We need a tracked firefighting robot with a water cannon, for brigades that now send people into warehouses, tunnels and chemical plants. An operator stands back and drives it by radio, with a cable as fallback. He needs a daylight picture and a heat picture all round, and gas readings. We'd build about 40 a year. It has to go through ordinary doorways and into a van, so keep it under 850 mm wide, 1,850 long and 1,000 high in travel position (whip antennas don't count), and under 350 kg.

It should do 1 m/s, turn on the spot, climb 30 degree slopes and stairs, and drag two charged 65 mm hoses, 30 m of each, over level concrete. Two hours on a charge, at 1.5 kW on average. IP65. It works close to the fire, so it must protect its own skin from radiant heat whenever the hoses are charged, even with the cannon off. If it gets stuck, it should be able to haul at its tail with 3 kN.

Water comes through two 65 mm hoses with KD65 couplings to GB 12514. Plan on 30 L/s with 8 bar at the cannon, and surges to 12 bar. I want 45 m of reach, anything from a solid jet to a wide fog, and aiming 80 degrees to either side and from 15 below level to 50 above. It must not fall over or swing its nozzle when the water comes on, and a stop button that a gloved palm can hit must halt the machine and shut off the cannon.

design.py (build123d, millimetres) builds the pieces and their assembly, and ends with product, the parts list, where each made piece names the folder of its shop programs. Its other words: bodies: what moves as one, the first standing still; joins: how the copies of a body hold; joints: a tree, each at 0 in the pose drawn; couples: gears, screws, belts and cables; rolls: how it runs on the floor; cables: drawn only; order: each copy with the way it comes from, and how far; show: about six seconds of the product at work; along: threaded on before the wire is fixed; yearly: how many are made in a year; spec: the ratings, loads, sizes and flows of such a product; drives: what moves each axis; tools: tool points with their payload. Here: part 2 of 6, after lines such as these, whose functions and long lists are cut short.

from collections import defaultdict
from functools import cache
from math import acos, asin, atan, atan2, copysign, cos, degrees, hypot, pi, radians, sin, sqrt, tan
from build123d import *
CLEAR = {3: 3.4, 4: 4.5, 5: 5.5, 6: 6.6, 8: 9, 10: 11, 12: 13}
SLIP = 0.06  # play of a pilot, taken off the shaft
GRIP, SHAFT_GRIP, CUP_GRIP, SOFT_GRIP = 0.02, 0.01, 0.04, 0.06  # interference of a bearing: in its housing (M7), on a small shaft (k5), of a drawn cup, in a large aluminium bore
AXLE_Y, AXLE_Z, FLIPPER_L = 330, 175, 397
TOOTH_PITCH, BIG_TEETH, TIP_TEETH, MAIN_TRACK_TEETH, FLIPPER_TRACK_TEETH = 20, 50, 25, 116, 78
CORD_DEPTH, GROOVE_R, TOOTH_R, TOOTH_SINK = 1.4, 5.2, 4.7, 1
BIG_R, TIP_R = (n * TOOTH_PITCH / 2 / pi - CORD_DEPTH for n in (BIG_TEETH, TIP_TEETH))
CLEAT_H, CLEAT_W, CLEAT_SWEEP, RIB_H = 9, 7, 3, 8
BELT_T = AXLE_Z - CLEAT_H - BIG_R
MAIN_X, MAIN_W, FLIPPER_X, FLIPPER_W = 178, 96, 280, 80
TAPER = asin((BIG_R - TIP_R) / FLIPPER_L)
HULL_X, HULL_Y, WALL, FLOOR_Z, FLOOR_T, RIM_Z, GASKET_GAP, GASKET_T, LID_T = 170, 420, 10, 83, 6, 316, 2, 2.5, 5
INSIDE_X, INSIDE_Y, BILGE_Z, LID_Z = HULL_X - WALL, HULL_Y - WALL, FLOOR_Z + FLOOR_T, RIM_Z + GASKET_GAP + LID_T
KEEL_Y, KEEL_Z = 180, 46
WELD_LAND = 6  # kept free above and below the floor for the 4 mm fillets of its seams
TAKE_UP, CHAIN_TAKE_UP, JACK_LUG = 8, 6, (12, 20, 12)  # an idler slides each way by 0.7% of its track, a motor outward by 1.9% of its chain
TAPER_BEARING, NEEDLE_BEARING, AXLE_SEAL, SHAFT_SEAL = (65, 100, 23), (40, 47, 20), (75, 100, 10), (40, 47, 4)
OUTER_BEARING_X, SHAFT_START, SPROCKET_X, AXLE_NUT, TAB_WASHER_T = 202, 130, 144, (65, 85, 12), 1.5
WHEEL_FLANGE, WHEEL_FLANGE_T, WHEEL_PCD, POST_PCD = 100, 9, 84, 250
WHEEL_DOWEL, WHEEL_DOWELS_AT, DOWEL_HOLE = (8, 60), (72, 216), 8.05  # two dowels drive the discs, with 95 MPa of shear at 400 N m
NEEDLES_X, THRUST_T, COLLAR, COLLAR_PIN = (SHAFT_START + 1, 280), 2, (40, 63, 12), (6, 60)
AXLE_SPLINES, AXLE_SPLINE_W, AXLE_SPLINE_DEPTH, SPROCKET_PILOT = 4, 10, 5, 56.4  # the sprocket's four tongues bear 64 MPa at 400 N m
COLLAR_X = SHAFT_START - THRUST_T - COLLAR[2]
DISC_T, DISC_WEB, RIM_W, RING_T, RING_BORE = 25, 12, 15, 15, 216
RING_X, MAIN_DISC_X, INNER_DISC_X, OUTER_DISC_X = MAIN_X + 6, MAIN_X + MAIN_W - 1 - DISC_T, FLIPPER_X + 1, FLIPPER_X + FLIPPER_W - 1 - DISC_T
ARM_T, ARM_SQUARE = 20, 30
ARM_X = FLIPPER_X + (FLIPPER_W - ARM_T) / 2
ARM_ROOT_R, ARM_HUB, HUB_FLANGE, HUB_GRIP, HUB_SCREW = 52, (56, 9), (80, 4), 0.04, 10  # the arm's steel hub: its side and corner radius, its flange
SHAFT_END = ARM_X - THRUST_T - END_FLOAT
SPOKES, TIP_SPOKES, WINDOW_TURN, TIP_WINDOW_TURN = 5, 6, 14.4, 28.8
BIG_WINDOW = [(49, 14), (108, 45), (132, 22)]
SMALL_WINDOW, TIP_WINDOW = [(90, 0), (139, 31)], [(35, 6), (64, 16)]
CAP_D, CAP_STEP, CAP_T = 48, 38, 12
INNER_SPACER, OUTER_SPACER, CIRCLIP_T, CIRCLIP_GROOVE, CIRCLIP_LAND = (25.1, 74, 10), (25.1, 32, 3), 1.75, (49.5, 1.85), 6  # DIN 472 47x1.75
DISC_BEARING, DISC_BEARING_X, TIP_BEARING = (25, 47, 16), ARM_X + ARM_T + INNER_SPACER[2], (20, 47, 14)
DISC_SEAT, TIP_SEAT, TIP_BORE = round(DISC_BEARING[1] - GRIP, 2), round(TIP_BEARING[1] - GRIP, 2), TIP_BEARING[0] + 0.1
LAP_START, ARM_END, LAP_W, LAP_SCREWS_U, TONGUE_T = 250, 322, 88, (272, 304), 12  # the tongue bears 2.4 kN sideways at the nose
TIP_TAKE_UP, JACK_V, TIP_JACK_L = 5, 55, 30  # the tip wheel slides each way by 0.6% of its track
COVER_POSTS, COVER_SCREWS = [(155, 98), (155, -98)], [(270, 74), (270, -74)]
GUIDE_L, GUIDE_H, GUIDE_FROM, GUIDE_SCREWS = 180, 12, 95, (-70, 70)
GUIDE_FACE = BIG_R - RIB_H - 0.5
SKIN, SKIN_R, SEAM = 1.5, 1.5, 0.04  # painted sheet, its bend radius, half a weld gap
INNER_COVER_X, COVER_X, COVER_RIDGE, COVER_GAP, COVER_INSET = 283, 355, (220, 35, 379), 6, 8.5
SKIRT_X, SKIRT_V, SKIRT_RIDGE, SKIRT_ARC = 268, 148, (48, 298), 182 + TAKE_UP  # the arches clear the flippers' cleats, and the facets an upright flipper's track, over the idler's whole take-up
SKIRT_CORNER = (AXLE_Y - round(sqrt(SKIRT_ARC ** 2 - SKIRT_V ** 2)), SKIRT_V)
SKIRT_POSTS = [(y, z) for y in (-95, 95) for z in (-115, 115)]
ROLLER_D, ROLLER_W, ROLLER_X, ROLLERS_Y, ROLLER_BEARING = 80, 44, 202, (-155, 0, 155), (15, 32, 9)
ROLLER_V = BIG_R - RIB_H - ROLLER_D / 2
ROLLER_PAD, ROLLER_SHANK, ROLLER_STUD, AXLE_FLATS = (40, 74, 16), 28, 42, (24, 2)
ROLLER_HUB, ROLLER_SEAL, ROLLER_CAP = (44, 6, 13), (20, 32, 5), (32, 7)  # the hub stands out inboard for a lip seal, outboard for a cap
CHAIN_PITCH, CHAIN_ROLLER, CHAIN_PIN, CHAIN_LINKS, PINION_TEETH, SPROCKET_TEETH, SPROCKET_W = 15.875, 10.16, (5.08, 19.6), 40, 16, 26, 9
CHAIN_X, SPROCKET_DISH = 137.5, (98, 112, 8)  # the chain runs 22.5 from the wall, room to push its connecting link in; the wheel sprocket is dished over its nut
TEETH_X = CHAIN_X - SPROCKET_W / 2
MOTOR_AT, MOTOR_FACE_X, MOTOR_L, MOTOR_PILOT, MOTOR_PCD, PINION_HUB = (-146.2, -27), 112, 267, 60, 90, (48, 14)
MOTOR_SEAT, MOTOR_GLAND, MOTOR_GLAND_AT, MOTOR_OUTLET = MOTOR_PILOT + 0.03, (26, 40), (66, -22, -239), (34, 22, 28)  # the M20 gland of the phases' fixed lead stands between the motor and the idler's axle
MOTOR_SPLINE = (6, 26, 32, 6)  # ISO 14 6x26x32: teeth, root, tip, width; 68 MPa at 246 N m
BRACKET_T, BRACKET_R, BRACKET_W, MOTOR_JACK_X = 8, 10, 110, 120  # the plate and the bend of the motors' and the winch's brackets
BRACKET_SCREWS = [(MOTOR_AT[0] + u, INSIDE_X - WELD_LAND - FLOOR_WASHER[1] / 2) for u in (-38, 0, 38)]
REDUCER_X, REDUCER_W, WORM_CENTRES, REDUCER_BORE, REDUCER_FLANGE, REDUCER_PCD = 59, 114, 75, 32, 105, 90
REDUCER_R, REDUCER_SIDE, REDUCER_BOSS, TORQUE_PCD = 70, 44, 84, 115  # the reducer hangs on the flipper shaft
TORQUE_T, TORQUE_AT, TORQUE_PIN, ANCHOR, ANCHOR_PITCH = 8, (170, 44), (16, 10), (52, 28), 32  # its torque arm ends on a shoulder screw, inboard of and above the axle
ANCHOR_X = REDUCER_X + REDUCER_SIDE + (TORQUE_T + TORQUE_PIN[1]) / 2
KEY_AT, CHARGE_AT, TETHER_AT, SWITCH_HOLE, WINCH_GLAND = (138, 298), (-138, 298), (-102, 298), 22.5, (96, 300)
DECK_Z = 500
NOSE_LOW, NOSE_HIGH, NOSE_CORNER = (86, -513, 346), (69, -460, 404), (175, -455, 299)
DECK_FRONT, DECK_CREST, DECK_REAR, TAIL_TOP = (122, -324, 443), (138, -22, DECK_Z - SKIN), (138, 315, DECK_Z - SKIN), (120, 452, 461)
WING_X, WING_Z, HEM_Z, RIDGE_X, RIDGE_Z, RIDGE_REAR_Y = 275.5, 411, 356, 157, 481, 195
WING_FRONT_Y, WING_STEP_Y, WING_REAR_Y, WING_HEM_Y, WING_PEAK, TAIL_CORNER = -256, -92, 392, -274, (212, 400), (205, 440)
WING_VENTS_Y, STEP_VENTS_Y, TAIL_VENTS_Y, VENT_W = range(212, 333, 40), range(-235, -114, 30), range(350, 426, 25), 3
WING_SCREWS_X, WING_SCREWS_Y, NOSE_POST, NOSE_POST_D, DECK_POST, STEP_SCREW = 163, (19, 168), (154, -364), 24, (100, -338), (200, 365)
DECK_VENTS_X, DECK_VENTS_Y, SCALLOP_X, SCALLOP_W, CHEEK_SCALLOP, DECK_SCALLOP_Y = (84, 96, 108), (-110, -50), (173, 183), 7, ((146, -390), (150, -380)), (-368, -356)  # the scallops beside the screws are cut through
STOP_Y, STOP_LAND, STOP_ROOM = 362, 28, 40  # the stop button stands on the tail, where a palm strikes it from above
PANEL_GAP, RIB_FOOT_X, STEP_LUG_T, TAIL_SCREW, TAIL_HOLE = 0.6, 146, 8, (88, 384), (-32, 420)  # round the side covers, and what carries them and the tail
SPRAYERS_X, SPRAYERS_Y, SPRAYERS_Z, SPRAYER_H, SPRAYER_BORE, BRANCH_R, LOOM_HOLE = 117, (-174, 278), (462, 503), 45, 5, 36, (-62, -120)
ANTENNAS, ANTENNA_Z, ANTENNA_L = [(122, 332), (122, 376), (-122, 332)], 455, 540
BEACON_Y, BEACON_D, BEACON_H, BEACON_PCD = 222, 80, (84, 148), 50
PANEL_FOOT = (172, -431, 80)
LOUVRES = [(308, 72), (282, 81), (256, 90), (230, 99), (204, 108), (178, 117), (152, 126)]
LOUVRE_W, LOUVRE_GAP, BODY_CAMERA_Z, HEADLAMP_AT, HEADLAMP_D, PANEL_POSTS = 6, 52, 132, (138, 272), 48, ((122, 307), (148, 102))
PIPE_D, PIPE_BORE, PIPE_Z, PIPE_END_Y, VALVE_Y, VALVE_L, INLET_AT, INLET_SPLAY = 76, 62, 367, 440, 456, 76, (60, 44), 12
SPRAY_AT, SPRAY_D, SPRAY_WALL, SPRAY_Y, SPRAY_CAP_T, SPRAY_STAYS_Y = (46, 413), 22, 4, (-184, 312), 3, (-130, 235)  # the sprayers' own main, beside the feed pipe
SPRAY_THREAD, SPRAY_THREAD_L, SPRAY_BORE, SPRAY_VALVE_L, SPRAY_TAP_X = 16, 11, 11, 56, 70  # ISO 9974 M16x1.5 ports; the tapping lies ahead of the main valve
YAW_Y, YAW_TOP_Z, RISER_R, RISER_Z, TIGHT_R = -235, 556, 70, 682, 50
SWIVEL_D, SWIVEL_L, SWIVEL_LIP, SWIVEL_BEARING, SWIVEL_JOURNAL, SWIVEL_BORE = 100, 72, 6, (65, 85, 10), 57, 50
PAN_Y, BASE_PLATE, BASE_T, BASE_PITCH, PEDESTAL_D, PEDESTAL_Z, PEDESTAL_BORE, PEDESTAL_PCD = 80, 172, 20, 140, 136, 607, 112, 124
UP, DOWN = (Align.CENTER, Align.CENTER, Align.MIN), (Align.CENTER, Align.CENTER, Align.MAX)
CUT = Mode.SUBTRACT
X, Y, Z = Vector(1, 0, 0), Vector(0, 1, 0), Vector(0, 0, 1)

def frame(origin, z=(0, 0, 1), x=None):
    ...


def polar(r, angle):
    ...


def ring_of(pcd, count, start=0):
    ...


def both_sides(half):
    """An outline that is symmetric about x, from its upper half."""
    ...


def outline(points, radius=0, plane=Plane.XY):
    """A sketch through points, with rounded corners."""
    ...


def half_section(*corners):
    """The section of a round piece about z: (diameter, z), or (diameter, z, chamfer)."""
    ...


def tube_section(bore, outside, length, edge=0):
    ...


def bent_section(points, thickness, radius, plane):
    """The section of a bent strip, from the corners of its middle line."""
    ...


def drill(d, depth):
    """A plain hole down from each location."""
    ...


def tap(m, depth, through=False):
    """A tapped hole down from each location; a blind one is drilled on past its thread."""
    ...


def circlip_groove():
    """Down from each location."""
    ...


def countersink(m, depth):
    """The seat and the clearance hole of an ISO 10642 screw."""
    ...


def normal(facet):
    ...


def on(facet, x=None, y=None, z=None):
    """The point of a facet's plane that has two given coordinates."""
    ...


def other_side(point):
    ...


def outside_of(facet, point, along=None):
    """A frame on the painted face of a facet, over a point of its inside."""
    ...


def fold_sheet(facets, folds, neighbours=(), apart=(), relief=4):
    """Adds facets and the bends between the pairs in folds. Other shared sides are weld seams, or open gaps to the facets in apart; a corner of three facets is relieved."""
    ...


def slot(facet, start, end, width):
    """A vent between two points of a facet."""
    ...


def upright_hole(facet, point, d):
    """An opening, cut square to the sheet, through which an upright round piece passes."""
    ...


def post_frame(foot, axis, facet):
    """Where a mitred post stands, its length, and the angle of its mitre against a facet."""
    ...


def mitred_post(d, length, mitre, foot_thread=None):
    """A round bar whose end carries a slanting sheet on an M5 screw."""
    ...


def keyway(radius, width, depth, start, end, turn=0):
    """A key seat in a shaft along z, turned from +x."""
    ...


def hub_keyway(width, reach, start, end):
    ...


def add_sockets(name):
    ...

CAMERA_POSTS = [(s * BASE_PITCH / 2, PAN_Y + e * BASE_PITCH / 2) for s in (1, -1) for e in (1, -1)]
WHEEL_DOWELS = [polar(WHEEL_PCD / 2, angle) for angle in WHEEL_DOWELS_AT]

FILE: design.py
def make_wheel_shaft():
    seat, needle, land, flange = TAPER_BEARING[0], NEEDLE_BEARING[1] - CUP_GRIP, AXLE_SEAL[0], MAIN_DISC_X - WHEEL_FLANGE_T
    shoulder, inner = OUTER_BEARING_X + TAPER_BEARING[2], NEEDLES_X[0] + NEEDLE_BEARING[2]
    with BuildPart() as part:
        revolve(half_section((needle, SHAFT_START, 0.5), (seat + GRIP, SHAFT_START, 1.3), (seat + GRIP, shoulder), (land, shoulder, 0.8), (land, flange), (WHEEL_FLANGE, flange, 0.5), (WHEEL_FLANGE, MAIN_DISC_X, 0.5),
                             (seat - SLIP, MAIN_DISC_X), (seat - SLIP, SHAFT_END, 1), (needle, SHAFT_END, 0.5), (needle, NEEDLES_X[1]), (43, NEEDLES_X[1]), (43, inner), (needle, inner)), Axis.Z)  # M65x2 at the inner end
        with Locations(*[(*at, MAIN_DISC_X) for at in ring_of(WHEEL_PCD, SPOKES, 180 / SPOKES)]):
            tap(8, WHEEL_FLANGE_T, through=True)
        with Locations(*[(*at, MAIN_DISC_X) for at in WHEEL_DOWELS]):
            drill(WHEEL_DOWEL[0] - GRIP, WHEEL_FLANGE_T)
        for k in range(AXLE_SPLINES):
            keyway(seat / 2, AXLE_SPLINE_W, AXLE_SPLINE_DEPTH, SHAFT_START - AXLE_SPLINE_W, INSIDE_X + AXLE_SPLINE_W / 2, 360 * k / AXLE_SPLINES)
    return part.part


def make_flipper_shaft():
    journal, stub, start, step = NEEDLE_BEARING[0], DISC_BEARING[0] + SHAFT_GRIP, REDUCER_X - REDUCER_W / 2 + 6, REDUCER_X + REDUCER_W / 2
    square_end, end = ARM_X + ARM_T - 0.5, OUTER_DISC_X + DISC_T - 0.5
    with BuildPart() as part:
        revolve(half_section((0, start), (REDUCER_BORE - SLIP, start, 1), (REDUCER_BORE - SLIP, step), (journal, step, 1), (journal, square_end), (stub, square_end), (stub, end, 1), (0, end)), Axis.Z)
        with BuildSketch(Plane.XY.offset(ARM_X)):
            Circle(journal)
            Rectangle(ARM_SQUARE - SLIP, ARM_SQUARE - SLIP, mode=CUT)
        extrude(amount=ARM_T, mode=CUT)
        keyway(REDUCER_BORE / 2, 10, 5, REDUCER_X - 40, REDUCER_X + 40)
        with Locations(frame((0, journal / 2, COLLAR_X + COLLAR[2] / 2), Y)):
            drill(COLLAR_PIN[0], journal)
        with Locations((0, 0, end)):
            tap(HUB_SCREW, 21)
    return part.part


def make_collar():
    """Its cross pin keeps the flipper from sliding out."""
    with BuildPart() as part:
        revolve(tube_section(COLLAR[0] + SLIP, *COLLAR[1:], 0.5), Axis.Z)
        with Locations(frame((0, COLLAR[1] / 2, COLLAR[2] / 2), Y)):
            drill(COLLAR_PIN[0], COLLAR[1])
    return part.part


def chain_radius(teeth):
    return CHAIN_PITCH / 2 / sin(pi / teeth)


def sprocket_teeth(teeth):
    """ISO 606 tooth gaps, one of them on +x."""
    seat, radius = 0.505 * CHAIN_ROLLER, chain_radius(teeth)
    with BuildSketch() as gap:
        Circle(seat)
        foot = polar(seat, 120)
        Polygon(*both_sides([foot, (foot[0] + 8, foot[1] + 8 * tan(radians(30)))]), align=None)
    with BuildSketch() as sketch:
        Circle(radius + 4)
        with PolarLocations(radius, teeth):
            add(gap.sketch, mode=CUT)
    return sketch.sketch


def sprocket_bore():
    """Its tongues lie in the wheel shaft's grooves."""
    with BuildSketch() as sketch:
        Circle((TAPER_BEARING[0] + SLIP) / 2)
        with PolarLocations(TAPER_BEARING[0] / 2, AXLE_SPLINES):
            Rectangle(4 * AXLE_SPLINE_DEPTH, AXLE_SPLINE_W - SLIP, mode=CUT)
        Circle(SPROCKET_PILOT / 2)
    return sketch.sketch


def motor_spline(play=0):
    """One tooth lies on +y."""
    teeth, root, tip, wide = MOTOR_SPLINE
    with BuildSketch() as sketch:
        with PolarLocations(tip / 2, teeth, 90):
            Rectangle(tip - root + 4, wide - play)
        Circle((tip - play) / 2, mode=Mode.INTERSECT)
        Circle((root - play) / 2)
    return sketch.sketch


def make_wheel_sprocket():
    """z = 0 is the floor of its dish, on which the axle's nut bears."""
    length, teeth, (inside, outside, web) = INSIDE_X - SPROCKET_X, TEETH_X - SPROCKET_X, SPROCKET_DISH
    with BuildPart() as part:
        extrude(Pos(0, 0, teeth) * sprocket_teeth(SPROCKET_TEETH), amount=SPROCKET_W)
        revolve(half_section((0, teeth), (outside, teeth), (outside, web, 1), (75, web), (75, length), (0, length)), Axis.Z)
        drill(inside, -teeth)
        extrude(sprocket_bore(), amount=length, mode=CUT)
    return part.part


def make_axle_spacer():
    with BuildPart() as part:
        revolve(tube_section(TAPER_BEARING[0] + 0.2, 75, INSIDE_X - SPROCKET_X, 0.5), Axis.Z)
    return part.part


def make_motor_sprocket():
    """The set screw only keeps it in line with the chain."""
    d, hub = PINION_HUB
    with BuildPart() as part:
        extrude(sprocket_teeth(PINION_TEETH), amount=SPROCKET_W)
        Cylinder(d / 2, hub, align=DOWN)
        extrude(motor_spline(), amount=hub, both=True, mode=CUT)
        with Locations(frame((0, d / 2, -hub / 2), Y)):
            tap(5, 10, through=True)
    return part.part


def loop(big, small, centres):
    """A closed run round two wheels, the large one at the origin, the small one on +x. Gives a function from a share of its length, counted from the large wheel's far side, to a point and its outward angle."""
    wrap = acos((big - small) / centres)
    arc, span, tip = big * (pi - wrap), centres * sin(wrap), small * wrap

    def spot(share):
        share %= 1
        s, side = 2 * min(share, 1 - share) * (arc + span + tip), 1 if share < 0.5 else -1
        angle = pi - s / big if s < arc else wrap - max(s - arc - span, 0) / small
        along = min(max(s - arc, 0) / span, 1)
        r = big + (small - big) * along
        return (along * centres + r * cos(angle), side * r * sin(angle)), side * degrees(angle)
    return spot


def band(big, small, centres):
    """The outline round two wheels."""
    wrap = degrees(acos((big - small) / centres))
    with BuildSketch() as sketch:
        with BuildLine():
            a, b = CenterArc((0, 0), big, wrap, 360 - 2 * wrap), CenterArc((centres, 0), small, -wrap, 2 * wrap)
            Line(a @ 1, b @ 0)
            Line(b @ 1, a @ 0)
        make_face()
    return sketch.sketch


def hoop(big, small, centres, inner, outer):
    with BuildSketch() as sketch:
        add(band(big + outer, small + outer, centres))
        add(band(big + inner, small + inner, centres), mode=CUT)
    return sketch.sketch


CHAIN_CENTRES, CHAIN_ANGLE = hypot(*MOTOR_AT), degrees(atan2(MOTOR_AT[1], MOTOR_AT[0]))
CHAIN_RUN = loop(SPROCKET_TEETH * CHAIN_PITCH / 2 / pi, PINION_TEETH * CHAIN_PITCH / 2 / pi, CHAIN_CENTRES)
CHAIN_START = (180 + CHAIN_ANGLE) * SPROCKET_TEETH / 360 / CHAIN_LINKS
PINION_TURN = CHAIN_ANGLE + min((CHAIN_RUN(CHAIN_START + k / CHAIN_LINKS)[1] for k in range(CHAIN_LINKS)), key=abs)


def make_chain():
    plates = hoop(chain_radius(SPROCKET_TEETH), chain_radius(PINION_TEETH), CHAIN_CENTRES, -7, 7)
    pins = [CHAIN_RUN(CHAIN_START + k / CHAIN_LINKS) for k in range(CHAIN_LINKS)]
    with BuildPart() as part:
        with Locations(*[Vector(at) + Vector(polar(0.15 + 0.13 * (abs(angle) < 78), angle)) for at, angle in pins]):
            Cylinder(CHAIN_ROLLER / 2 - 0.03, 16)
            Cylinder(CHAIN_PIN[0] / 2, CHAIN_PIN[1])
        for side in (1, -1):
            extrude(Pos(0, 0, side * 4.85) * plates, amount=side * 3.2)
    return part.part


def make_motor_bracket():
    """The motor's axis is z, its face at the origin. A second one carries the motor's tail on the same bore."""
    foot = BILGE_Z - AXLE_Z - MOTOR_AT[1] + BRACKET_T / 2
    with BuildPart() as part:
        extrude(bent_section([(53, BRACKET_T / 2), (foot, BRACKET_T / 2), (foot, INSIDE_X - WELD_LAND - MOTOR_FACE_X)], BRACKET_T, BRACKET_R, Plane.YZ), amount=BRACKET_W / 2, both=True)
        with Locations((0, 0, BRACKET_T)):
            drill(MOTOR_SEAT, BRACKET_T)
            with Locations(*ring_of(MOTOR_PCD, 4, 45)):
                countersink(8, BRACKET_T)
        with Locations(*[frame((u - MOTOR_AT[0], foot + BRACKET_T / 2, x - MOTOR_FACE_X), (0, 1, 0)) for u, x in BRACKET_SCREWS]):
            tap(8, BRACKET_T, through=True)
    return part.part


def make_travel_motor():
    """Planetary stage, motor, brake and encoder, with a pilot at each end, the encoder's plug mated and the phases' gland."""
    with BuildPart() as part:
        with Locations((0, 0, 5)):
            Cylinder(MOTOR_PILOT / 2, MOTOR_L + 5, align=DOWN)
        for start, end, side, corner in ((0, 16, 90, 6), (84, 100, 100, 10), (100, 205, 98, 16), (205, 255, 94, 10)):
            with BuildSketch(Plane.XY.offset(-end)):
                RectangleRounded(side, side, corner)
            extrude(amount=end - start)
        Cylinder(44, 100, align=DOWN)
        with Locations((0, 0, 5)):
            drill(35.2, 45)
        with Locations(*ring_of(MOTOR_PCD, 4, 45)):
            tap(8, 16, through=True)
        with Locations(MOTOR_GLAND_AT), Locations((-3, 0)):
            Box(*MOTOR_OUTLET)
        add_sockets("Phases")
        add_sockets("Travel motor")
    return part.part


def make_travel_output():
    shoulder = TEETH_X - MOTOR_FACE_X
    with BuildPart() as part:
        revolve(half_section((0, -40), (35, -40), (35, shoulder), (0, shoulder)), Axis.Z)
        extrude(motor_spline(SLIP), amount=shoulder + SPROCKET_W + PINION_HUB[1])
    return part.part


REDUCER_SIDES = [frame((*at, s * REDUCER_SIDE), Z * s) for s in (1, -1) for at in ring_of(TORQUE_PCD, 4, 45)]


def make_reducer_case():
    """The output's axis is z, the input looks along +x. Either side takes the torque arm."""
    with BuildPart() as part:
        Cylinder(REDUCER_R, 64)
        Cylinder(REDUCER_R - 4, 2 * REDUCER_SIDE)
        Cylinder(REDUCER_BOSS / 2, REDUCER_W)
        with Locations((2.5, WORM_CENTRES)):
            Box(2 * REDUCER_R + 5, 72, 68)
        with Locations(frame((REDUCER_FLANGE, WORM_CENTRES, 0), (1, 0, 0), (0, 1, 0))):
            Cylinder(30, 32, align=DOWN)
            Box(80, 80, 12, align=DOWN)
            drill(26.2, REDUCER_FLANGE + 62)
            drill(50, 4)
            with Locations(*ring_of(REDUCER_PCD, 4, 45)):
                tap(6, 12, through=True)
        with Locations(frame((REDUCER_R - 6, 10, 0), (1, 0, 0))):
            Cylinder(16, 18, align=UP)  # absolute encoder of the output
        add_sockets("Reducer case")
        Cylinder(62.4, 31, mode=CUT)
        Cylinder(25.05, REDUCER_W, mode=CUT)
        with Locations(*REDUCER_SIDES):
            tap(8, 14, through=True)
    return part.part


def make_torque_arm():
    """x and y as the reducer's. The slot holds the case against turning only, so it follows the shaft and the track's take-up."""
    (u, v), r, end = TORQUE_AT, REDUCER_R - 2, TORQUE_PIN[0] / 2 + 9
    with BuildPart() as part:
        with BuildSketch():
            add(outline([(0, 0), (r - 4, 0), (r + 14, v - end), (u + TAKE_UP + end, v - end), (u + TAKE_UP + end, v + end), (0, r - 1)], 8))
            Circle(r)
            Circle(REDUCER_BOSS / 2 + 0.25, mode=CUT)
            with Locations(*ring_of(TORQUE_PCD, 4, 45)):
                Circle(CLEAR[8] / 2, mode=CUT)
            with Locations(TORQUE_AT):
                SlotCenterToCenter(2 * TAKE_UP, TORQUE_PIN[0] + 0.3, mode=CUT)
        extrude(amount=TORQUE_T)
    return part.part


def make_torque_anchor():
    """It reaches from the torque arm, at z = 0, to the side plate."""
    length = INSIDE_X - ANCHOR_X
    with BuildPart() as part:
        Box(*ANCHOR, length, align=UP)
        with Locations(Rot(180, 0, 0)):
            tap(12, 21)
        with Locations((0, 0, length)), GridLocations(ANCHOR_PITCH, 0, 2, 1):
            tap(8, 22)
    return part.part


def make_reducer_wheel():
    with BuildPart() as part:
        Cylinder(62, 30.8)
        Cylinder(25, REDUCER_W)
        Cylinder(REDUCER_BORE / 2, REDUCER_W, mode=CUT)
        hub_keyway(10, REDUCER_BORE / 2 + 3.3, -REDUCER_W / 2, REDUCER_W / 2)
    return part.part


def make_reducer_worm():
    """Along z, from the input flange."""
    with BuildPart() as part:
        revolve(half_section((0, -REDUCER_FLANGE - 61.9), (26, -REDUCER_FLANGE - 61.9), (26, -REDUCER_FLANGE - 40), (25, -REDUCER_FLANGE - 40), (25, -60), (26, -60), (26, -5), (14, -5), (14, -36), (0, -36)), Axis.Z)
        hub_keyway(5, 9.3, -36, -5)
    return part.part


def make_flipper_motor():
    """Planetary stage, motor, brake and encoder, from the flange along +z; the plugs stand on +y."""
    with BuildPart() as part:
        Cylinder(24.97, 3, align=DOWN)
        Box(80, 80, 8, align=UP)
        Cylinder(31, 70, align=UP)
        for start, end, side, corner in ((70, 165, 60, 12), (165, 190, 60, 9), (190, 208, 54, 14)):
            with BuildSketch(Plane.XY.offset(start)):
                RectangleRounded(side, side, corner)
            extrude(amount=end - start)
        with Locations((0, 0, 25)):
            drill(17.1, 28)
        with Locations(*[(*at, 8) for at in ring_of(REDUCER_PCD, 4, 45)]):
            drill(CLEAR[6], 8)
        add_sockets("Flipper motor")
    return part.part


def make_flipper_output():
    with BuildPart() as part:
        revolve(half_section((0, -33), (13.98, -33, 0.5), (13.98, -4), (17, -4), (17, 25), (0, 25)), Axis.Z)
        with Locations((7, 0, -19)):
            Box(4, 4.98, 22)  # key 5 x 5
    return part.part


# ---------------------------------------------------------------- wheels and tracks
def toothed_rim(radius, teeth):
    with BuildSketch() as sketch:
        Circle(radius)
        with PolarLocations(radius - TOOTH_SINK, teeth):
            Circle(GROOVE_R, mode=CUT)
    return sketch.sketch


def windows(half, radius, count, start=0):
    with BuildSketch() as sketch:
        with PolarLocations(0, count, start):
            add(outline(both_sides(half), radius))
    return sketch.sketch


def dish(hub, rim, face, depth):
    with BuildSketch(Plane.XY.offset(face)) as recess:
        Circle(rim)
        Circle(hub / 2, mode=CUT)
    extrude(recess.sketch, amount=depth, mode=CUT)


def make_drive_disc():
    """Both faces of its hub stay bare of paint."""
    with BuildPart() as part:
        extrude(toothed_rim(BIG_R, BIG_TEETH), amount=DISC_T)
        dish(WHEEL_FLANGE + 8, BIG_R - RIM_W, DISC_T, DISC_WEB - DISC_T)
        extrude(windows([(64, 18), (112, 48), (134, 26)], 11, SPOKES), amount=DISC_T, mode=CUT)
        with Locations((0, 0, DISC_T)):
            drill(TAPER_BEARING[0], DISC_T)
            with Locations(*ring_of(WHEEL_PCD, SPOKES, 180 / SPOKES)):
                drill(14, 7)
                drill(CLEAR[8], DISC_T)
            with Locations(*WHEEL_DOWELS):
                drill(DOWEL_HOLE, DISC_T)
            with Locations(*ring_of(POST_PCD, SPOKES, 180 / SPOKES)):
                drill(CLEAR[8], DISC_T)
    return part.part


def make_wheel_ring():
    with BuildPart() as part:
        extrude(toothed_rim(BIG_R, BIG_TEETH), amount=RING_T)
        with Locations((0, 0, RING_T)):
            drill(RING_BORE, RING_T)
            with Locations(*ring_of(POST_PCD, SPOKES, 180 / SPOKES)):
                tap(8, RING_T, through=True)
    return part.part


def make_wheel_post():
    with BuildPart() as part:
        revolve(tube_section(9, 20, MAIN_DISC_X - RING_X - RING_T, 0.5), Axis.Z)
    return part.part


def make_disc_spacer():
    with BuildPart() as part:
        with BuildSketch():
            Circle(WHEEL_FLANGE / 2 + 6)
            Circle(TAPER_BEARING[0] / 2 + 0.3, mode=CUT)
            with Locations(*ring_of(WHEEL_PCD, SPOKES, 180 / SPOKES)):
                Circle(CLEAR[8] / 2, mode=CUT)
            with Locations(*WHEEL_DOWELS):
                Circle(DOWEL_HOLE / 2, mode=CUT)
        extrude(amount=INNER_DISC_X - MAIN_DISC_X - DISC_T)
    return part.part


def make_outer_disc():
    with BuildPart() as part:
        extrude(toothed_rim(BIG_R, BIG_TEETH), amount=DISC_T)
        dish(76, BIG_R - RIM_W, 0, DISC_T - DISC_WEB - 2)
        extrude(windows(BIG_WINDOW, 11, SPOKES), amount=DISC_T, mode=CUT)
        extrude(windows(SMALL_WINDOW, 5.5, SPOKES, 180 / SPOKES), amount=DISC_T, mode=CUT)
        with Locations(Rot(180, 0, 0)):
            drill(DISC_SEAT, DISC_BEARING_X + DISC_BEARING[2] - OUTER_DISC_X)
            drill(41, DISC_T)
        with Locations((0, 0, DISC_BEARING_X - OUTER_DISC_X)):
            circlip_groove()
    return part.part


def make_tip_disc():
    with BuildPart() as part:
        extrude(toothed_rim(TIP_R, TIP_TEETH), amount=DISC_T)
        dish(28, TIP_R - 11, 0, DISC_T - DISC_WEB)
        extrude(windows(TIP_WINDOW, 5.5, TIP_SPOKES), amount=DISC_T, mode=CUT)
        with Locations((0, 0, DISC_T)):
            drill(TIP_BORE, DISC_T)
    return part.part


def make_hub_cap(screw=HUB_SCREW):
    with BuildPart() as part:
        revolve(half_section((CLEAR[screw], 0), (33, 0), (33, 1), (CAP_D, 1, 0.5), (CAP_D, 5, 1), (CAP_STEP, 5), (CAP_STEP, CAP_T, 1.5), (CLEAR[screw], CAP_T)), Axis.Z)
    return part.part


def make_inner_hub_spacer():
    """It leads the end screw's force from the bearing's inner ring onto the face of the arm's hub, and its rim shuts the arm in."""
    bore, rim, length = INNER_SPACER
    with BuildPart() as part:
        revolve(half_section((bore, 0, 0.5), (rim, 0, 0.3), (rim, 3, 0.5), (44, 3), (44, 7, 0.5), (OUTER_SPACER[1], 7), (OUTER_SPACER[1], length), (bore, length)), Axis.Z)
    return part.part


def make_tip_cap():
    with BuildPart() as part:
        add(make_hub_cap(8))
        with Locations((0, 0, CAP_T)):
            countersink(8, CAP_T)
    return part.part


def make_tip_axle():
    length = FLIPPER_W - 3
    with BuildPart() as part:
        revolve(tube_section(0, TIP_BEARING[0] + SHAFT_GRIP, length, 0.8), Axis.Z)
        with Locations((0, 0, length), Rot(180, 0, 0)):
            tap(8, 16)
    return part.part


def track(small, centres, teeth, width, rib):
    """An endless corded rubber track with a guide rib, about z = 0."""
    run = loop(BIG_R + CORD_DEPTH, small + CORD_DEPTH, centres)
    spots = [Pos(*at) * Rot(0, 0, angle) for at, angle in (run(k / teeth) for k in range(teeth))]
    wave = [(-CLEAT_SWEEP, -width / 2), (-CLEAT_SWEEP, -width / 4), (CLEAT_SWEEP, -width / 12), (CLEAT_SWEEP, width / 12), (-CLEAT_SWEEP, width / 4), (-CLEAT_SWEEP, width / 2)]
    with BuildPart() as cleat:
        edge = [(y + CLEAT_W / 2, z) for y, z in wave] + [(y - CLEAT_W / 2, z) for y, z in wave[::-1]]
        extrude(outline(edge, plane=Plane.YZ.offset(BELT_T - CORD_DEPTH - 1)), amount=CLEAT_H + 1)
    with BuildPart() as part:
        with BuildSketch():
            add(hoop(BIG_R, small, centres, 0, BELT_T))
            with Locations(*spots), Locations((-CORD_DEPTH - TOOTH_SINK, 0)):
                Circle(TOOTH_R)
        extrude(amount=width / 2, both=True)
        extrude(Pos(0, 0, rib[0]) * hoop(BIG_R, small, centres, -RIB_H, 1), amount=rib[1] - rib[0])
        with Locations(*spots[::2]):
            add(cleat.part)
    return part.part


def make_main_track():
    middle = MAIN_X + MAIN_W / 2
    return track(BIG_R, 2 * AXLE_Y, MAIN_TRACK_TEETH, MAIN_W, (RING_X + RING_T + 2 - middle, MAIN_DISC_X - 2 - middle))


def make_flipper_track():
    return track(TIP_R, FLIPPER_L, FLIPPER_TRACK_TEETH, FLIPPER_W, (-12, 12))


def make_roller():
    seat, wide, (hub, inboard, outboard) = ROLLER_BEARING[1] - GRIP, ROLLER_BEARING[2], ROLLER_HUB
    with BuildPart() as part:
        revolve(half_section((seat, -inboard, 0.5), (hub, -inboard, 0.5), (hub, 0), (ROLLER_D, 0, 2), (ROLLER_D, ROLLER_W, 2), (hub, ROLLER_W), (hub, ROLLER_W + outboard, 0.5), (seat, ROLLER_W + outboard, 0.5),
                             (seat, ROLLER_W - wide), (28, ROLLER_W - wide), (28, wide), (seat, wide)), Axis.Z)
    return part.part


def make_roller_cap():
    """A rubber-coated cup, open towards -z."""
    d, high = ROLLER_CAP
    with BuildPart() as part:
        revolve(half_section((d - 4, 0), (d, 0, 0.5), (d, high, 0.5), (0, high), (0, high - 2), (d - 4, high - 2)), Axis.Z)
    return part.part


def make_roller_axle():
    """M12 stud, shank, seal land and bearing seat."""
    reach, seat = ROLLER_X - HULL_X - ROLLER_PAD[2], ROLLER_BEARING[0] + SHAFT_GRIP
    end, land, step = reach + ROLLER_W, ROLLER_SEAL[0], reach - ROLLER_HUB[1] - 1
    with BuildPart() as part:
        revolve(half_section((0, -ROLLER_STUD), (12, -ROLLER_STUD, 1.2), (12, 0), (ROLLER_SHANK, 0, 0.5), (ROLLER_SHANK, step, 1), (land, step), (land, reach, 0.5), (seat, reach), (seat, end, 0.6), (0, end)), Axis.Z)
        with Locations((0, 0, end)):
            tap(6, 12)
        across, start = AXLE_FLATS
        with Locations((across, 0, start), (-across, 0, start)):
            Box(across, ROLLER_SHANK, reach, align=UP, mode=CUT)
    return part.part


def make_roller_pad():
    """It stiffens the keel round a roller's axis, which is z, from the keel's lower edge to above the floor."""
    with BuildPart() as part:
        with Locations((0, KEEL_Z - AXLE_Z + ROLLER_V + ROLLER_PAD[1] / 2)):
            Box(*ROLLER_PAD, align=UP)
        with Locations((0, 0, ROLLER_PAD[2])):
            drill(CLEAR[12], ROLLER_PAD[2])
    return part.part


def make_jack_lug():
    """Its screw pushes along y."""
    with BuildPart() as part:
        Box(*JACK_LUG, align=UP)
        with Locations(frame((0, JACK_LUG[1] / 2, JACK_LUG[2] / 2), Y)):
            tap(6, JACK_LUG[1], through=True)
    return part.part


# ---------------------------------------------------------------- flipper (x is u, y is v)
def along_track(side, distance, offset):
    """A frame under a straight run of the flipper track, distance from the large wheel; its z looks at the track."""
    n, way = Vector(sin(TAPER), side * cos(TAPER)), Vector(cos(TAPER), -side * sin(TAPER))
    return frame(n * offset + way * distance, n, way)

def guide_frame(side):
    return Pos(0, 0, ARM_T / 2) * along_track(side, GUIDE_FROM + GUIDE_L / 2, GUIDE_FACE)


def make_arm_hub():
    """Steel, pressed into the arm from inboard. It takes the shaft's square and the end screw's clamp; the aluminium round it bears 60 MPa at 600 N m."""
    side, corner = ARM_HUB
    with BuildPart() as part:
        with BuildSketch():
            RectangleRounded(side + HUB_GRIP, side + HUB_GRIP, corner + HUB_GRIP / 2)
        extrude(amount=ARM_T)
        Cylinder(HUB_FLANGE[0] / 2, HUB_FLANGE[1], align=UP)
        Box(ARM_SQUARE, ARM_SQUARE, ARM_T, align=UP, mode=CUT)
    return part.part


def make_arm():
    edge = [tuple(along_track(1, d, GUIDE_FACE - GUIDE_H).position)[:2] for d in (GUIDE_FROM - 6, GUIDE_FROM + GUIDE_L + 18)]
    with BuildPart() as part:
        with BuildSketch():
            add(outline(both_sides([(0, 38), (84, 38), edge[0], (ARM_END, edge[1][1] + (edge[1][0] - ARM_END) * tan(TAPER))]), 11))
            Circle(ARM_ROOT_R)
            fillet([v for v in vertices() if 0 < v.X < ARM_ROOT_R], 20)
            add(outline(both_sides([(112, 20), (142, 78), (232, 58)]), 14), mode=CUT)
            RectangleRounded(ARM_HUB[0], *ARM_HUB, mode=CUT)
        extrude(amount=ARM_T)
        Cylinder(HUB_FLANGE[0] / 2 + 0.25, HUB_FLANGE[1], align=UP, mode=CUT)
        extrude(outline(both_sides([(LAP_START, LAP_W / 2), (ARM_END + 20, LAP_W / 2)]), 7, Plane.XY.offset(ARM_T)), amount=-ARM_T / 2, mode=CUT)
        with Locations(*[(u, 0, ARM_T / 2) for u in LAP_SCREWS_U]):
            tap(8, ARM_T / 2, through=True)
        with Locations(*[(*at, ARM_T) for at in COVER_POSTS]):
            drill(CLEAR[5], ARM_T)
        with Locations(*[(*at, ARM_T) for at in COVER_SCREWS]):
            tap(5, ARM_T, through=True)
        with Locations(*[guide_frame(side) * Pos(d, 0, -GUIDE_H) for side in (1, -1) for d in GUIDE_SCREWS]):
            tap(5, 10)
    return part.part


def make_track_guide():
    """Its sliding face is z = 0."""
    with BuildPart() as part:
        Box(GUIDE_L, ARM_T, GUIDE_H, align=DOWN)
        with Locations(*[(d, 0) for d in GUIDE_SCREWS]):
            drill(10, 6)
            drill(CLEAR[5], GUIDE_H)
    return part.part


def make_tip_carrier():
    """About the tip axle; z = 0 is the arm's middle plane."""
    seat, wide = TIP_SEAT, TIP_BEARING[2]
    lug, tail = ARM_END - FLIPPER_L + TIP_TAKE_UP + 6, LAP_START - FLIPPER_L + 8
    with BuildPart() as part:
        with BuildSketch():
            add(outline(both_sides([(tail, LAP_W / 2 - 0.1), (lug + 10, LAP_W / 2 - 0.1), (0, 28)]), 7))
            add(outline(both_sides([(lug, JACK_V + 9), (lug + 14, JACK_V + 9)]), 3))
            Circle(32)
            fillet([v for v in vertices() if abs(v.Y) < LAP_W / 2 and lug - 1 < v.X < 0], 5.5)
            with Locations(*[(u - FLIPPER_L, 0) for u in LAP_SCREWS_U]):
                SlotCenterToCenter(2 * TIP_TAKE_UP, CLEAR[8], mode=CUT)
        extrude(amount=TONGUE_T)
        Cylinder(32, 2 * wide)
        with Locations((0, 0, wide)):
            Cylinder(32, 3, align=UP)
            drill(seat, 2 * wide)
        with Locations((0, 0, -wide)):
            Cylinder(32, CIRCLIP_LAND, align=DOWN)
            drill(seat, CIRCLIP_LAND)
            circlip_groove()
        Cylinder(20.5, 2 * wide + 6, mode=CUT)
        with Locations(*[frame((lug + 14, v, TONGUE_T / 2), (1, 0, 0)) for v in (JACK_V, -JACK_V)]):
            tap(6, 14, through=True)
    return part.part


def cover_corner(radius, centre, way):
    """Where a cover's edge, just inside the track's teeth, meets the gap round a wheel."""
    offset = radius - COVER_INSET
    spot = along_track(1, way * sqrt((radius + COVER_GAP) ** 2 - offset ** 2), offset).position
    return spot.X + centre, spot.Y


COVER_ROOT, COVER_TIP = cover_corner(BIG_R, 0, 1), cover_corner(TIP_R, FLIPPER_L, -1)


def hip_roof(near, far, base, ridge):
    """Four facets over a trapezium: towards near, towards far, above and below."""
    (a, b), (c, d), (e, f) = (((u, v, z), (u, -v, z)) for u, v, z in ((*near, base), (*far, base), ridge))
    return [(a, b, f, e), (e, f, d, c), (a, e, c), (b, d, f)]


COVER_FACETS = hip_roof(COVER_ROOT, COVER_TIP, COVER_X, COVER_RIDGE)
SKIRT_FACETS = hip_roof((-SKIRT_CORNER[0], SKIRT_CORNER[1]), SKIRT_CORNER, SKIRT_X, (0, *SKIRT_RIDGE))
COVER_POST = [post_frame((*at, ARM_X + ARM_T), (0, 0, 1), COVER_FACETS[2 + (at[1] < 0)]) for at in COVER_POSTS]
SKIRT_POST = [post_frame((*at, HULL_X), (0, 0, 1), SKIRT_FACETS[2 + (at[1] < 0)]) for at in SKIRT_POSTS]


def screw_seat(post):
    place, length, mitre = post
    return place * Pos(0, 0, length) * Rot(0, mitre, 0) * Pos(0, 0, SKIN)


def roofed(facets, folds, arches, posts):
    with BuildPart() as part:
        fold_sheet(facets, folds)
        for facet, (u, radius) in zip(facets, arches):
            with Locations(outside_of(facet, on(facet, u, 0), Vector(0, 1, 0))):
                drill(2 * radius / normal(facet).Z, SKIN)
        with Locations(*map(screw_seat, posts)):
            drill(CLEAR[5] + 0.5, SKIN)
    return part.part


def make_outer_cover():
    return roofed(COVER_FACETS, [(0, 1), (1, 2), (1, 3)], [(0, BIG_R + COVER_GAP - 4), (FLIPPER_L, TIP_R + COVER_GAP - 2)], COVER_POST)


def make_skirt():
    return roofed(SKIRT_FACETS, [(0, 1), (1, 2), (0, 3)], [(-AXLE_Y, SKIRT_ARC - 2), (AXLE_Y, SKIRT_ARC - 2)], SKIRT_POST)


def make_inner_cover():
    with BuildPart() as part:
        with BuildSketch():
            add(outline(both_sides([COVER_ROOT, COVER_TIP])))
            Circle(BIG_R + COVER_GAP + 1, mode=CUT)
            with Locations((FLIPPER_L, 0)):
                Circle(TIP_R + COVER_GAP + 1, mode=CUT)
            with Locations(*COVER_POSTS, *COVER_SCREWS):
                Circle(CLEAR[5] / 2, mode=CUT)
        extrude(amount=SKIN)
    return part.part


def make_cover_spacer():
    with BuildPart() as part:
        revolve(tube_section(6, 10, ARM_X - INNER_COVER_X - SKIN), Axis.Z)
    return part.part


def make_cover_post():
    return mitred_post(14, *COVER_POST[0][1:], foot_thread=(5, 12))


def make_skirt_post():
    return mitred_post(16, *SKIRT_POST[0][1:], foot_thread=(6, 17))


# ---------------------------------------------------------------- shell
def spanning(front, rear):
    """A facet across the centre line."""
    return (other_side(front), front, rear, other_side(rear))


WING_SLOPE = ((RIDGE_X, 0, RIDGE_Z), (WING_X, 0, WING_Z), (WING_X, 1, WING_Z))
SHOULDER = on((NOSE_LOW, DECK_FRONT, NOSE_HIGH), x=NOSE_CORNER[0], z=371)
FLANK = (DECK_FRONT, SHOULDER, DECK_CREST)
RIDGE_FRONT, RIDGE_REAR, PEAK = on(FLANK, x=RIDGE_X, z=RIDGE_Z), (RIDGE_X, RIDGE_REAR_Y, RIDGE_Z), on(WING_SLOPE, *WING_PEAK)
NOTCH, WING_STEP, WING_REAR = on(FLANK, y=-100, z=402), (WING_X, WING_STEP_Y, WING_Z), (WING_X, WING_REAR_Y, WING_Z)
WING_FRONT, WING_HEM = on((SHOULDER, WING_STEP, NOTCH), WING_X, WING_FRONT_Y), (WING_X, WING_HEM_Y, HEM_Z)
SHOULDER_HEM, REAR_HEM = on((SHOULDER, WING_HEM, WING_FRONT), x=SHOULDER[0], z=HEM_Z), (WING_X, WING_REAR_Y, HEM_Z)
CORNER_TOP, CORNER_HEM, TAIL_HEM = (*TAIL_CORNER, WING_Z), (*TAIL_CORNER, HEM_Z), (*TAIL_TOP[:2], HEM_Z)

SPINE = (NOSE_LOW, NOSE_HIGH, DECK_FRONT, DECK_CREST, DECK_REAR, TAIL_TOP, TAIL_HEM)
DECK = [spanning(a, b) for a, b in zip(SPINE, SPINE[1:])]
CHEEK = [(DECK_FRONT, SHOULDER, NOTCH, RIDGE_FRONT, DECK_CREST), (NOSE_LOW, SHOULDER, DECK_FRONT, NOSE_HIGH), (NOSE_LOW, NOSE_CORNER, SHOULDER)]
WING = [(RIDGE_FRONT, WING_STEP, WING_REAR, PEAK, RIDGE_REAR), (WING_FRONT, WING_HEM, REAR_HEM, WING_REAR, WING_STEP), (DECK_CREST, RIDGE_FRONT, RIDGE_REAR, DECK_REAR), (RIDGE_FRONT, NOTCH, WING_STEP)]
STEP = [(SHOULDER, WING_FRONT, WING_STEP, NOTCH), (SHOULDER, SHOULDER_HEM, WING_HEM, WING_FRONT)]
HAUNCH = [(DECK_REAR, PEAK, TAIL_TOP), (RIDGE_REAR, PEAK, DECK_REAR), (PEAK, CORNER_TOP, TAIL_TOP)]
TAIL = [(WING_REAR, REAR_HEM, CORNER_HEM, CORNER_TOP), (CORNER_TOP, CORNER_HEM, TAIL_HEM, TAIL_TOP), (PEAK, WING_REAR, CORNER_TOP)]
SHELL = [*DECK, *CHEEK, *WING, *STEP, *HAUNCH, *TAIL]


def flipped(facet):
    return tuple(map(other_side, facet[::-1]))


SHELL += [flipped(facet) for facet in SHELL[len(DECK):]]
FIXED = [*DECK, *CHEEK, *HAUNCH, *TAIL]  # a wing and its step are a side cover, which comes off
NOSE_COVER, BEHIND_NOSE = [*DECK[:2], *CHEEK[1:]], [DECK[2], CHEEK[0]]  # the nose and its cheeks come off too; a seam runs over the deck and down both flanks
WING_SEATS = {s: [outside_of(f, on(f, s * WING_SCREWS_X, y)) for y in WING_SCREWS_Y] for s, f in ((1, WING[0]), (-1, flipped(WING[0])))}
NOSE_POSTS = [post_frame((s * NOSE_POST[0], NOSE_POST[1], LID_Z), (0, 0, 1), CHEEK[1] if s > 0 else flipped(CHEEK[1])) for s in (1, -1)]
DECK_POSTS = [post_frame((s * DECK_POST[0], DECK_POST[1], LID_Z), (0, 0, 1), DECK[1]) for s in (1, -1)]
STOP = outside_of(DECK[4], on(DECK[4], 0, STOP_Y), X)
STEP_SEATS = {s: outside_of(f, on(f, x=s * STEP_SCREW[0], z=STEP_SCREW[1])) for s, f in ((1, STEP[1]), (-1, flipped(STEP[1])))}
TAIL_SEATS = [outside_of(DECK[5], on(DECK[5], x=s * TAIL_SCREW[0], z=TAIL_SCREW[1])) for s in (1, -1)]
GROMMET, TAIL_GROMMET = outside_of(DECK[2], on(DECK[2], *LOOM_HOLE), X), outside_of(DECK[5], on(DECK[5], x=TAIL_HOLE[0], z=TAIL_HOLE[1]))
HOSE_GROMMET = outside_of(DECK[5], on(DECK[5], x=SPRAY_TAP_X, z=SPRAY_AT[1]))
STEP_PLANE = Plane(SHOULDER, Vector(WING_HEM) - Vector(SHOULDER_HEM), normal(STEP[1]))


def deck_under(y):
    return next(facet for facet in DECK if facet[1][1] <= y < facet[2][1])


def make_nose():
    with BuildPart() as part:
        fold_sheet(DECK[:2], [(0, 1)], SHELL, BEHIND_NOSE)
        with Locations(*map(screw_seat, DECK_POSTS)):
            drill(CLEAR[5] + 0.5, SKIN)
        for s in (1, -1):
            slot(DECK[1], *[on(DECK[1], s * DECK_POST[0], y) for y in DECK_SCALLOP_Y], VENT_W)
    return part.part


def make_deck():
    with BuildPart() as part:
        fold_sheet(DECK[2:], [(0, 1), (1, 2), (2, 3)], SHELL, NOSE_COVER)
        with Locations((0, PAN_Y, DECK_Z)):
            drill(PEDESTAL_D - 6, SKIN)
        with Locations(*[(*at, DECK_Z) for at in CAMERA_POSTS]):
            drill(10, SKIN)
        with Locations((0, BEACON_Y, DECK_Z)):
            drill(16, SKIN)
            with Locations(*ring_of(BEACON_PCD, 3, 90)):
                drill(CLEAR[4], SKIN)
        openings = [((0, YAW_Y), SWIVEL_D + 3), *[(at, 16) for at in ANTENNAS], *[((s * SPRAYERS_X, y), 21) for s in (1, -1) for y in SPRAYERS_Y]]
        for (x, y), d in openings:
            upright_hole(deck_under(y), on(deck_under(y), x, y), d)
        with Locations(GROMMET, HOSE_GROMMET):
            drill(28, SKIN)
        with Locations(TAIL_GROMMET):
            drill(9, SKIN)
        with Locations(*TAIL_SEATS):
            drill(CLEAR[5] + 0.5, SKIN)
        with Locations(STOP):
            drill(SWITCH_HOLE, SKIN)
        for y in TAIL_VENTS_Y:
            for a, b in [(-100, 100)] if abs(y - STOP_Y) > STOP_LAND else [(-100, -STOP_LAND), (STOP_LAND, 100)]:
                slot(DECK[4], on(DECK[4], a, y), on(DECK[4], b, y), VENT_W)
        for s in (1, -1):
            for x in DECK_VENTS_X:
                slot(DECK[2], *[on(DECK[2], s * x, y) for y in DECK_VENTS_Y], VENT_W)
        with BuildSketch(Plane.XZ.offset(-TAIL_TOP[1])):
            with Locations((0, PIPE_Z - 20)):
                SlotCenterToCenter(40, PIPE_D + 13, rotation=90)
        extrude(amount=-SKIN, mode=CUT)
    return part.part


@cache
def make_left_flank():
    with BuildPart() as part:
        fold_sheet(CHEEK[:1], [], SHELL, NOSE_COVER)
    return part.part


def make_left_cheek():
    with BuildPart() as part:
        fold_sheet(CHEEK[1:], [(0, 1)], SHELL, BEHIND_NOSE)
        slot(CHEEK[1], *[on(CHEEK[1], *at) for at in CHEEK_SCALLOP], VENT_W)
        with Locations(screw_seat(NOSE_POSTS[0])):
            drill(CLEAR[5] + 0.5, SKIN)
    return part.part


@cache
def make_left_wing():
    with BuildPart() as part:
        fold_sheet(WING, [(0, 2), (0, 3), (0, 1)], SHELL, FIXED)
        for k, y in enumerate(WING_VENTS_Y):
            slot(WING[0], on(WING[0], 180 + 8 * k, y), on(WING[0], 260, y), VENT_W)
        for y in WING_SCREWS_Y:
            slot(WING[0], *[on(WING[0], x, y) for x in SCALLOP_X], SCALLOP_W)
        with Locations(*WING_SEATS[1]):
            drill(CLEAR[5] + 0.5, SKIN)
    return part.part


@cache
def make_left_step():
    with BuildPart() as part:
        fold_sheet(STEP, [(0, 1)], SHELL, FIXED)
        for k, y in enumerate(STEP_VENTS_Y):
            slot(STEP[0], on(STEP[0], 196 + 3 * k, y - 44), on(STEP[0], 266, y + 6), VENT_W)
        with Locations(STEP_SEATS[1]):
            drill(CLEAR[5] + 0.5, SKIN)
    return part.part


@cache
def make_left_haunch():
    with BuildPart() as part:
        fold_sheet(HAUNCH, [(0, 1), (0, 2)], SHELL)
    return part.part


@cache
def make_left_tail():
    with BuildPart() as part:
        fold_sheet(TAIL, [(0, 2), (0, 1)], SHELL)
    return part.part


def make_right_flank():
    return mirror(make_left_flank(), Plane.YZ)


def make_right_cheek():
    return mirror(make_left_cheek(), Plane.YZ)


def make_right_wing():
    return mirror(make_left_wing(), Plane.YZ)


def make_right_step():
    return mirror(make_left_step(), Plane.YZ)


def make_right_haunch():
    return mirror(make_left_haunch(), Plane.YZ)


def make_right_tail():
    return mirror(make_left_tail(), Plane.YZ)


def make_grommet(bore, hole, sheet):
    with BuildPart() as part:
        revolve(half_section((bore, 2), (hole + 5, 2, 1), (hole + 5, 0), (hole - 0.1, 0), (hole - 0.1, -sheet), (hole + 2, -sheet), (hole, -sheet - 2.5), (bore, -sheet - 2.5)), Axis.Z)
    return part.part


def make_wing_rib():
    """x and z as in the product; it stands on the lid and reaches over the track."""
    slope = lambda x: on(WING[0], x, 0)[::2]
    inner, outer = slope(RIDGE_X + 1), slope(WING_X - 6)
    with BuildPart() as part:
        extrude(outline([(RIB_FOOT_X, LID_Z), (HULL_X, LID_Z), (HULL_X, HEM_Z + 4), (outer[0], outer[1] - 14), outer, inner, (RIB_FOOT_X, inner[1] - 18)], plane=Plane.XZ), amount=WALL / 2, both=True)
        extrude(outline([(HULL_X, HEM_Z + 26), (236, 408), (HULL_X, 446)], 6, Plane.XZ), amount=WALL / 2, both=True, mode=CUT)
        with Locations(frame(on(WING[0], WING_SCREWS_X, 0), normal(WING[0]))):
            tap(5, 8)
    return part.part


def make_step_lug():
    """It lies behind the step's front face; its inner edge is welded to the nose post."""
    post, screw = (STEP_PLANE.to_local_coords(at) for at in (Vector(NOSE_POST), STEP_SEATS[1].position))
    edge = post.X + NOSE_POST_D / 2
    with BuildPart() as part:
        extrude(outline([(edge, -3), (edge, -40), (edge + 6, -40), (-4, -13), (screw.X + 10, -13), (screw.X + 10, screw.Y + 8), (8, -3)]), amount=-STEP_LUG_T)
        with Locations((screw.X, screw.Y)):
            tap(5, STEP_LUG_T, through=True)
    return part.part


def make_tail_lug():
    """y and z as in the product."""
    foot, end, z = HULL_Y - 20, TAIL_TOP[1], TAIL_SCREW[1]
    with BuildPart() as part:
        extrude(outline([(foot, LID_Z), (HULL_Y, LID_Z), (HULL_Y, z - 40), (end, z - 10), (end, z + 10), (end - 20, z + 10), (foot, z - 24)], plane=Plane.YZ), amount=WALL / 2, both=True)
        with Locations(frame((0, end, z), Y)):
            tap(5, 8)
    return part.part


def make_nose_post():
    return mitred_post(NOSE_POST_D, *NOSE_POSTS[0][1:])


def make_deck_post():
    return mitred_post(16, *DECK_POSTS[0][1:])


PANEL_TOP, PANEL_CORNER = ((x - 1, y + 1.5, z - 2) for x, y, z in (NOSE_LOW, NOSE_CORNER))
PANEL = [spanning(PANEL_FOOT, PANEL_TOP), (PANEL_FOOT, PANEL_CORNER, PANEL_TOP), flipped((PANEL_FOOT, PANEL_CORNER, PANEL_TOP))]
UPPER_POSTS = [post_frame((s * PANEL_POSTS[0][0], -HULL_Y, PANEL_POSTS[0][1]), (0, -1, 0), PANEL[s]) for s in (1, -1)]
LOWER_POSTS = [post_frame((s * PANEL_POSTS[1][0], -HULL_Y, PANEL_POSTS[1][1]), (0, -1, 0), PANEL[0]) for s in (1, -1)]
HEADLAMPS = [outside_of(PANEL[s], on(PANEL[s], x=s * HEADLAMP_AT[0], z=HEADLAMP_AT[1])) for s in (1, -1)]


def make_front_panel():
    with BuildPart() as part:
        fold_sheet(PANEL, [(0, 1), (0, 2)])
        for z, half in LOUVRES:
            for a, b in [(-half, half)] if z > BODY_CAMERA_Z + LOUVRE_GAP else [(-half, -LOUVRE_GAP), (LOUVRE_GAP, half)]:
                slot(PANEL[0], on(PANEL[0], x=a, z=z), on(PANEL[0], x=b, z=z), LOUVRE_W)
        with Locations(outside_of(PANEL[0], on(PANEL[0], x=0, z=BODY_CAMERA_Z))):
            drill(44, SKIN)
        with Locations(*HEADLAMPS):
            drill(40.5, SKIN)
        with Locations(*map(screw_seat, UPPER_POSTS + LOWER_POSTS)):
            drill(CLEAR[5] + 0.5, SKIN)
    return part.part


def make_upper_panel_post():
    return mitred_post(18, *UPPER_POSTS[0][1:])


def make_lower_panel_post():
    return mitred_post(14, *LOWER_POSTS[0][1:])


def make_headlamp():
    """M40x1.5 body behind its lens."""
    with BuildPart() as part:
        revolve(half_section((0, -30), (30, -30), (30, -14), (40, -14), (40, 0), (HEADLAMP_D + 2, 0), (HEADLAMP_D + 2, 2, 1), (HEADLAMP_D - 4, 2), (20, -3), (12, 0), (0, 1)), Axis.Z)
    return part.part


def make_body_camera():
    with BuildPart() as part:
        with BuildSketch():
            SlotOverall(68, 16)
            with Locations((-28, 0), (28, 0)):
                Circle(CLEAR[4] / 2, mode=CUT)
        extrude(amount=3)
        revolve(half_section((0, 0), (38, 0), (38, 21, 2), (24, 21), (20, 19), (0, 21)), Axis.Z)
        add_sockets("Body camera")
    return part.part


def make_beacon_base():
    with BuildPart() as part:
        revolve(half_section((0, 0), (BEACON_D - 10, 0), (BEACON_D - 8, BEACON_H[0] - 24), (BEACON_D, BEACON_H[0] - 12), (BEACON_D, BEACON_H[0]), (0, BEACON_H[0])), Axis.Z)
        with Locations(*[frame((*at, 0), (0, 0, -1)) for at in ring_of(BEACON_PCD, 3, 90)]):
            tap(4, 10, through=True)
    return part.part


def make_beacon_lens():
    with BuildPart() as part:
        Cylinder(BEACON_D / 2 - 1, BEACON_H[1] - BEACON_H[0], align=UP)
        fillet(part.edges().sort_by(Axis.Z)[-1], BEACON_D / 2 - 4)
    return part.part


def make_antenna():
    """M6 stud, base and whip."""
    with BuildPart() as part:
        revolve(half_section((0, -8), (6, -8, 0.6), (6, 0), (12, 0), (12, 46), (5, 60), (2.5, 80), (2, ANTENNA_L), (0, ANTENNA_L)), Axis.Z)
    return part.part
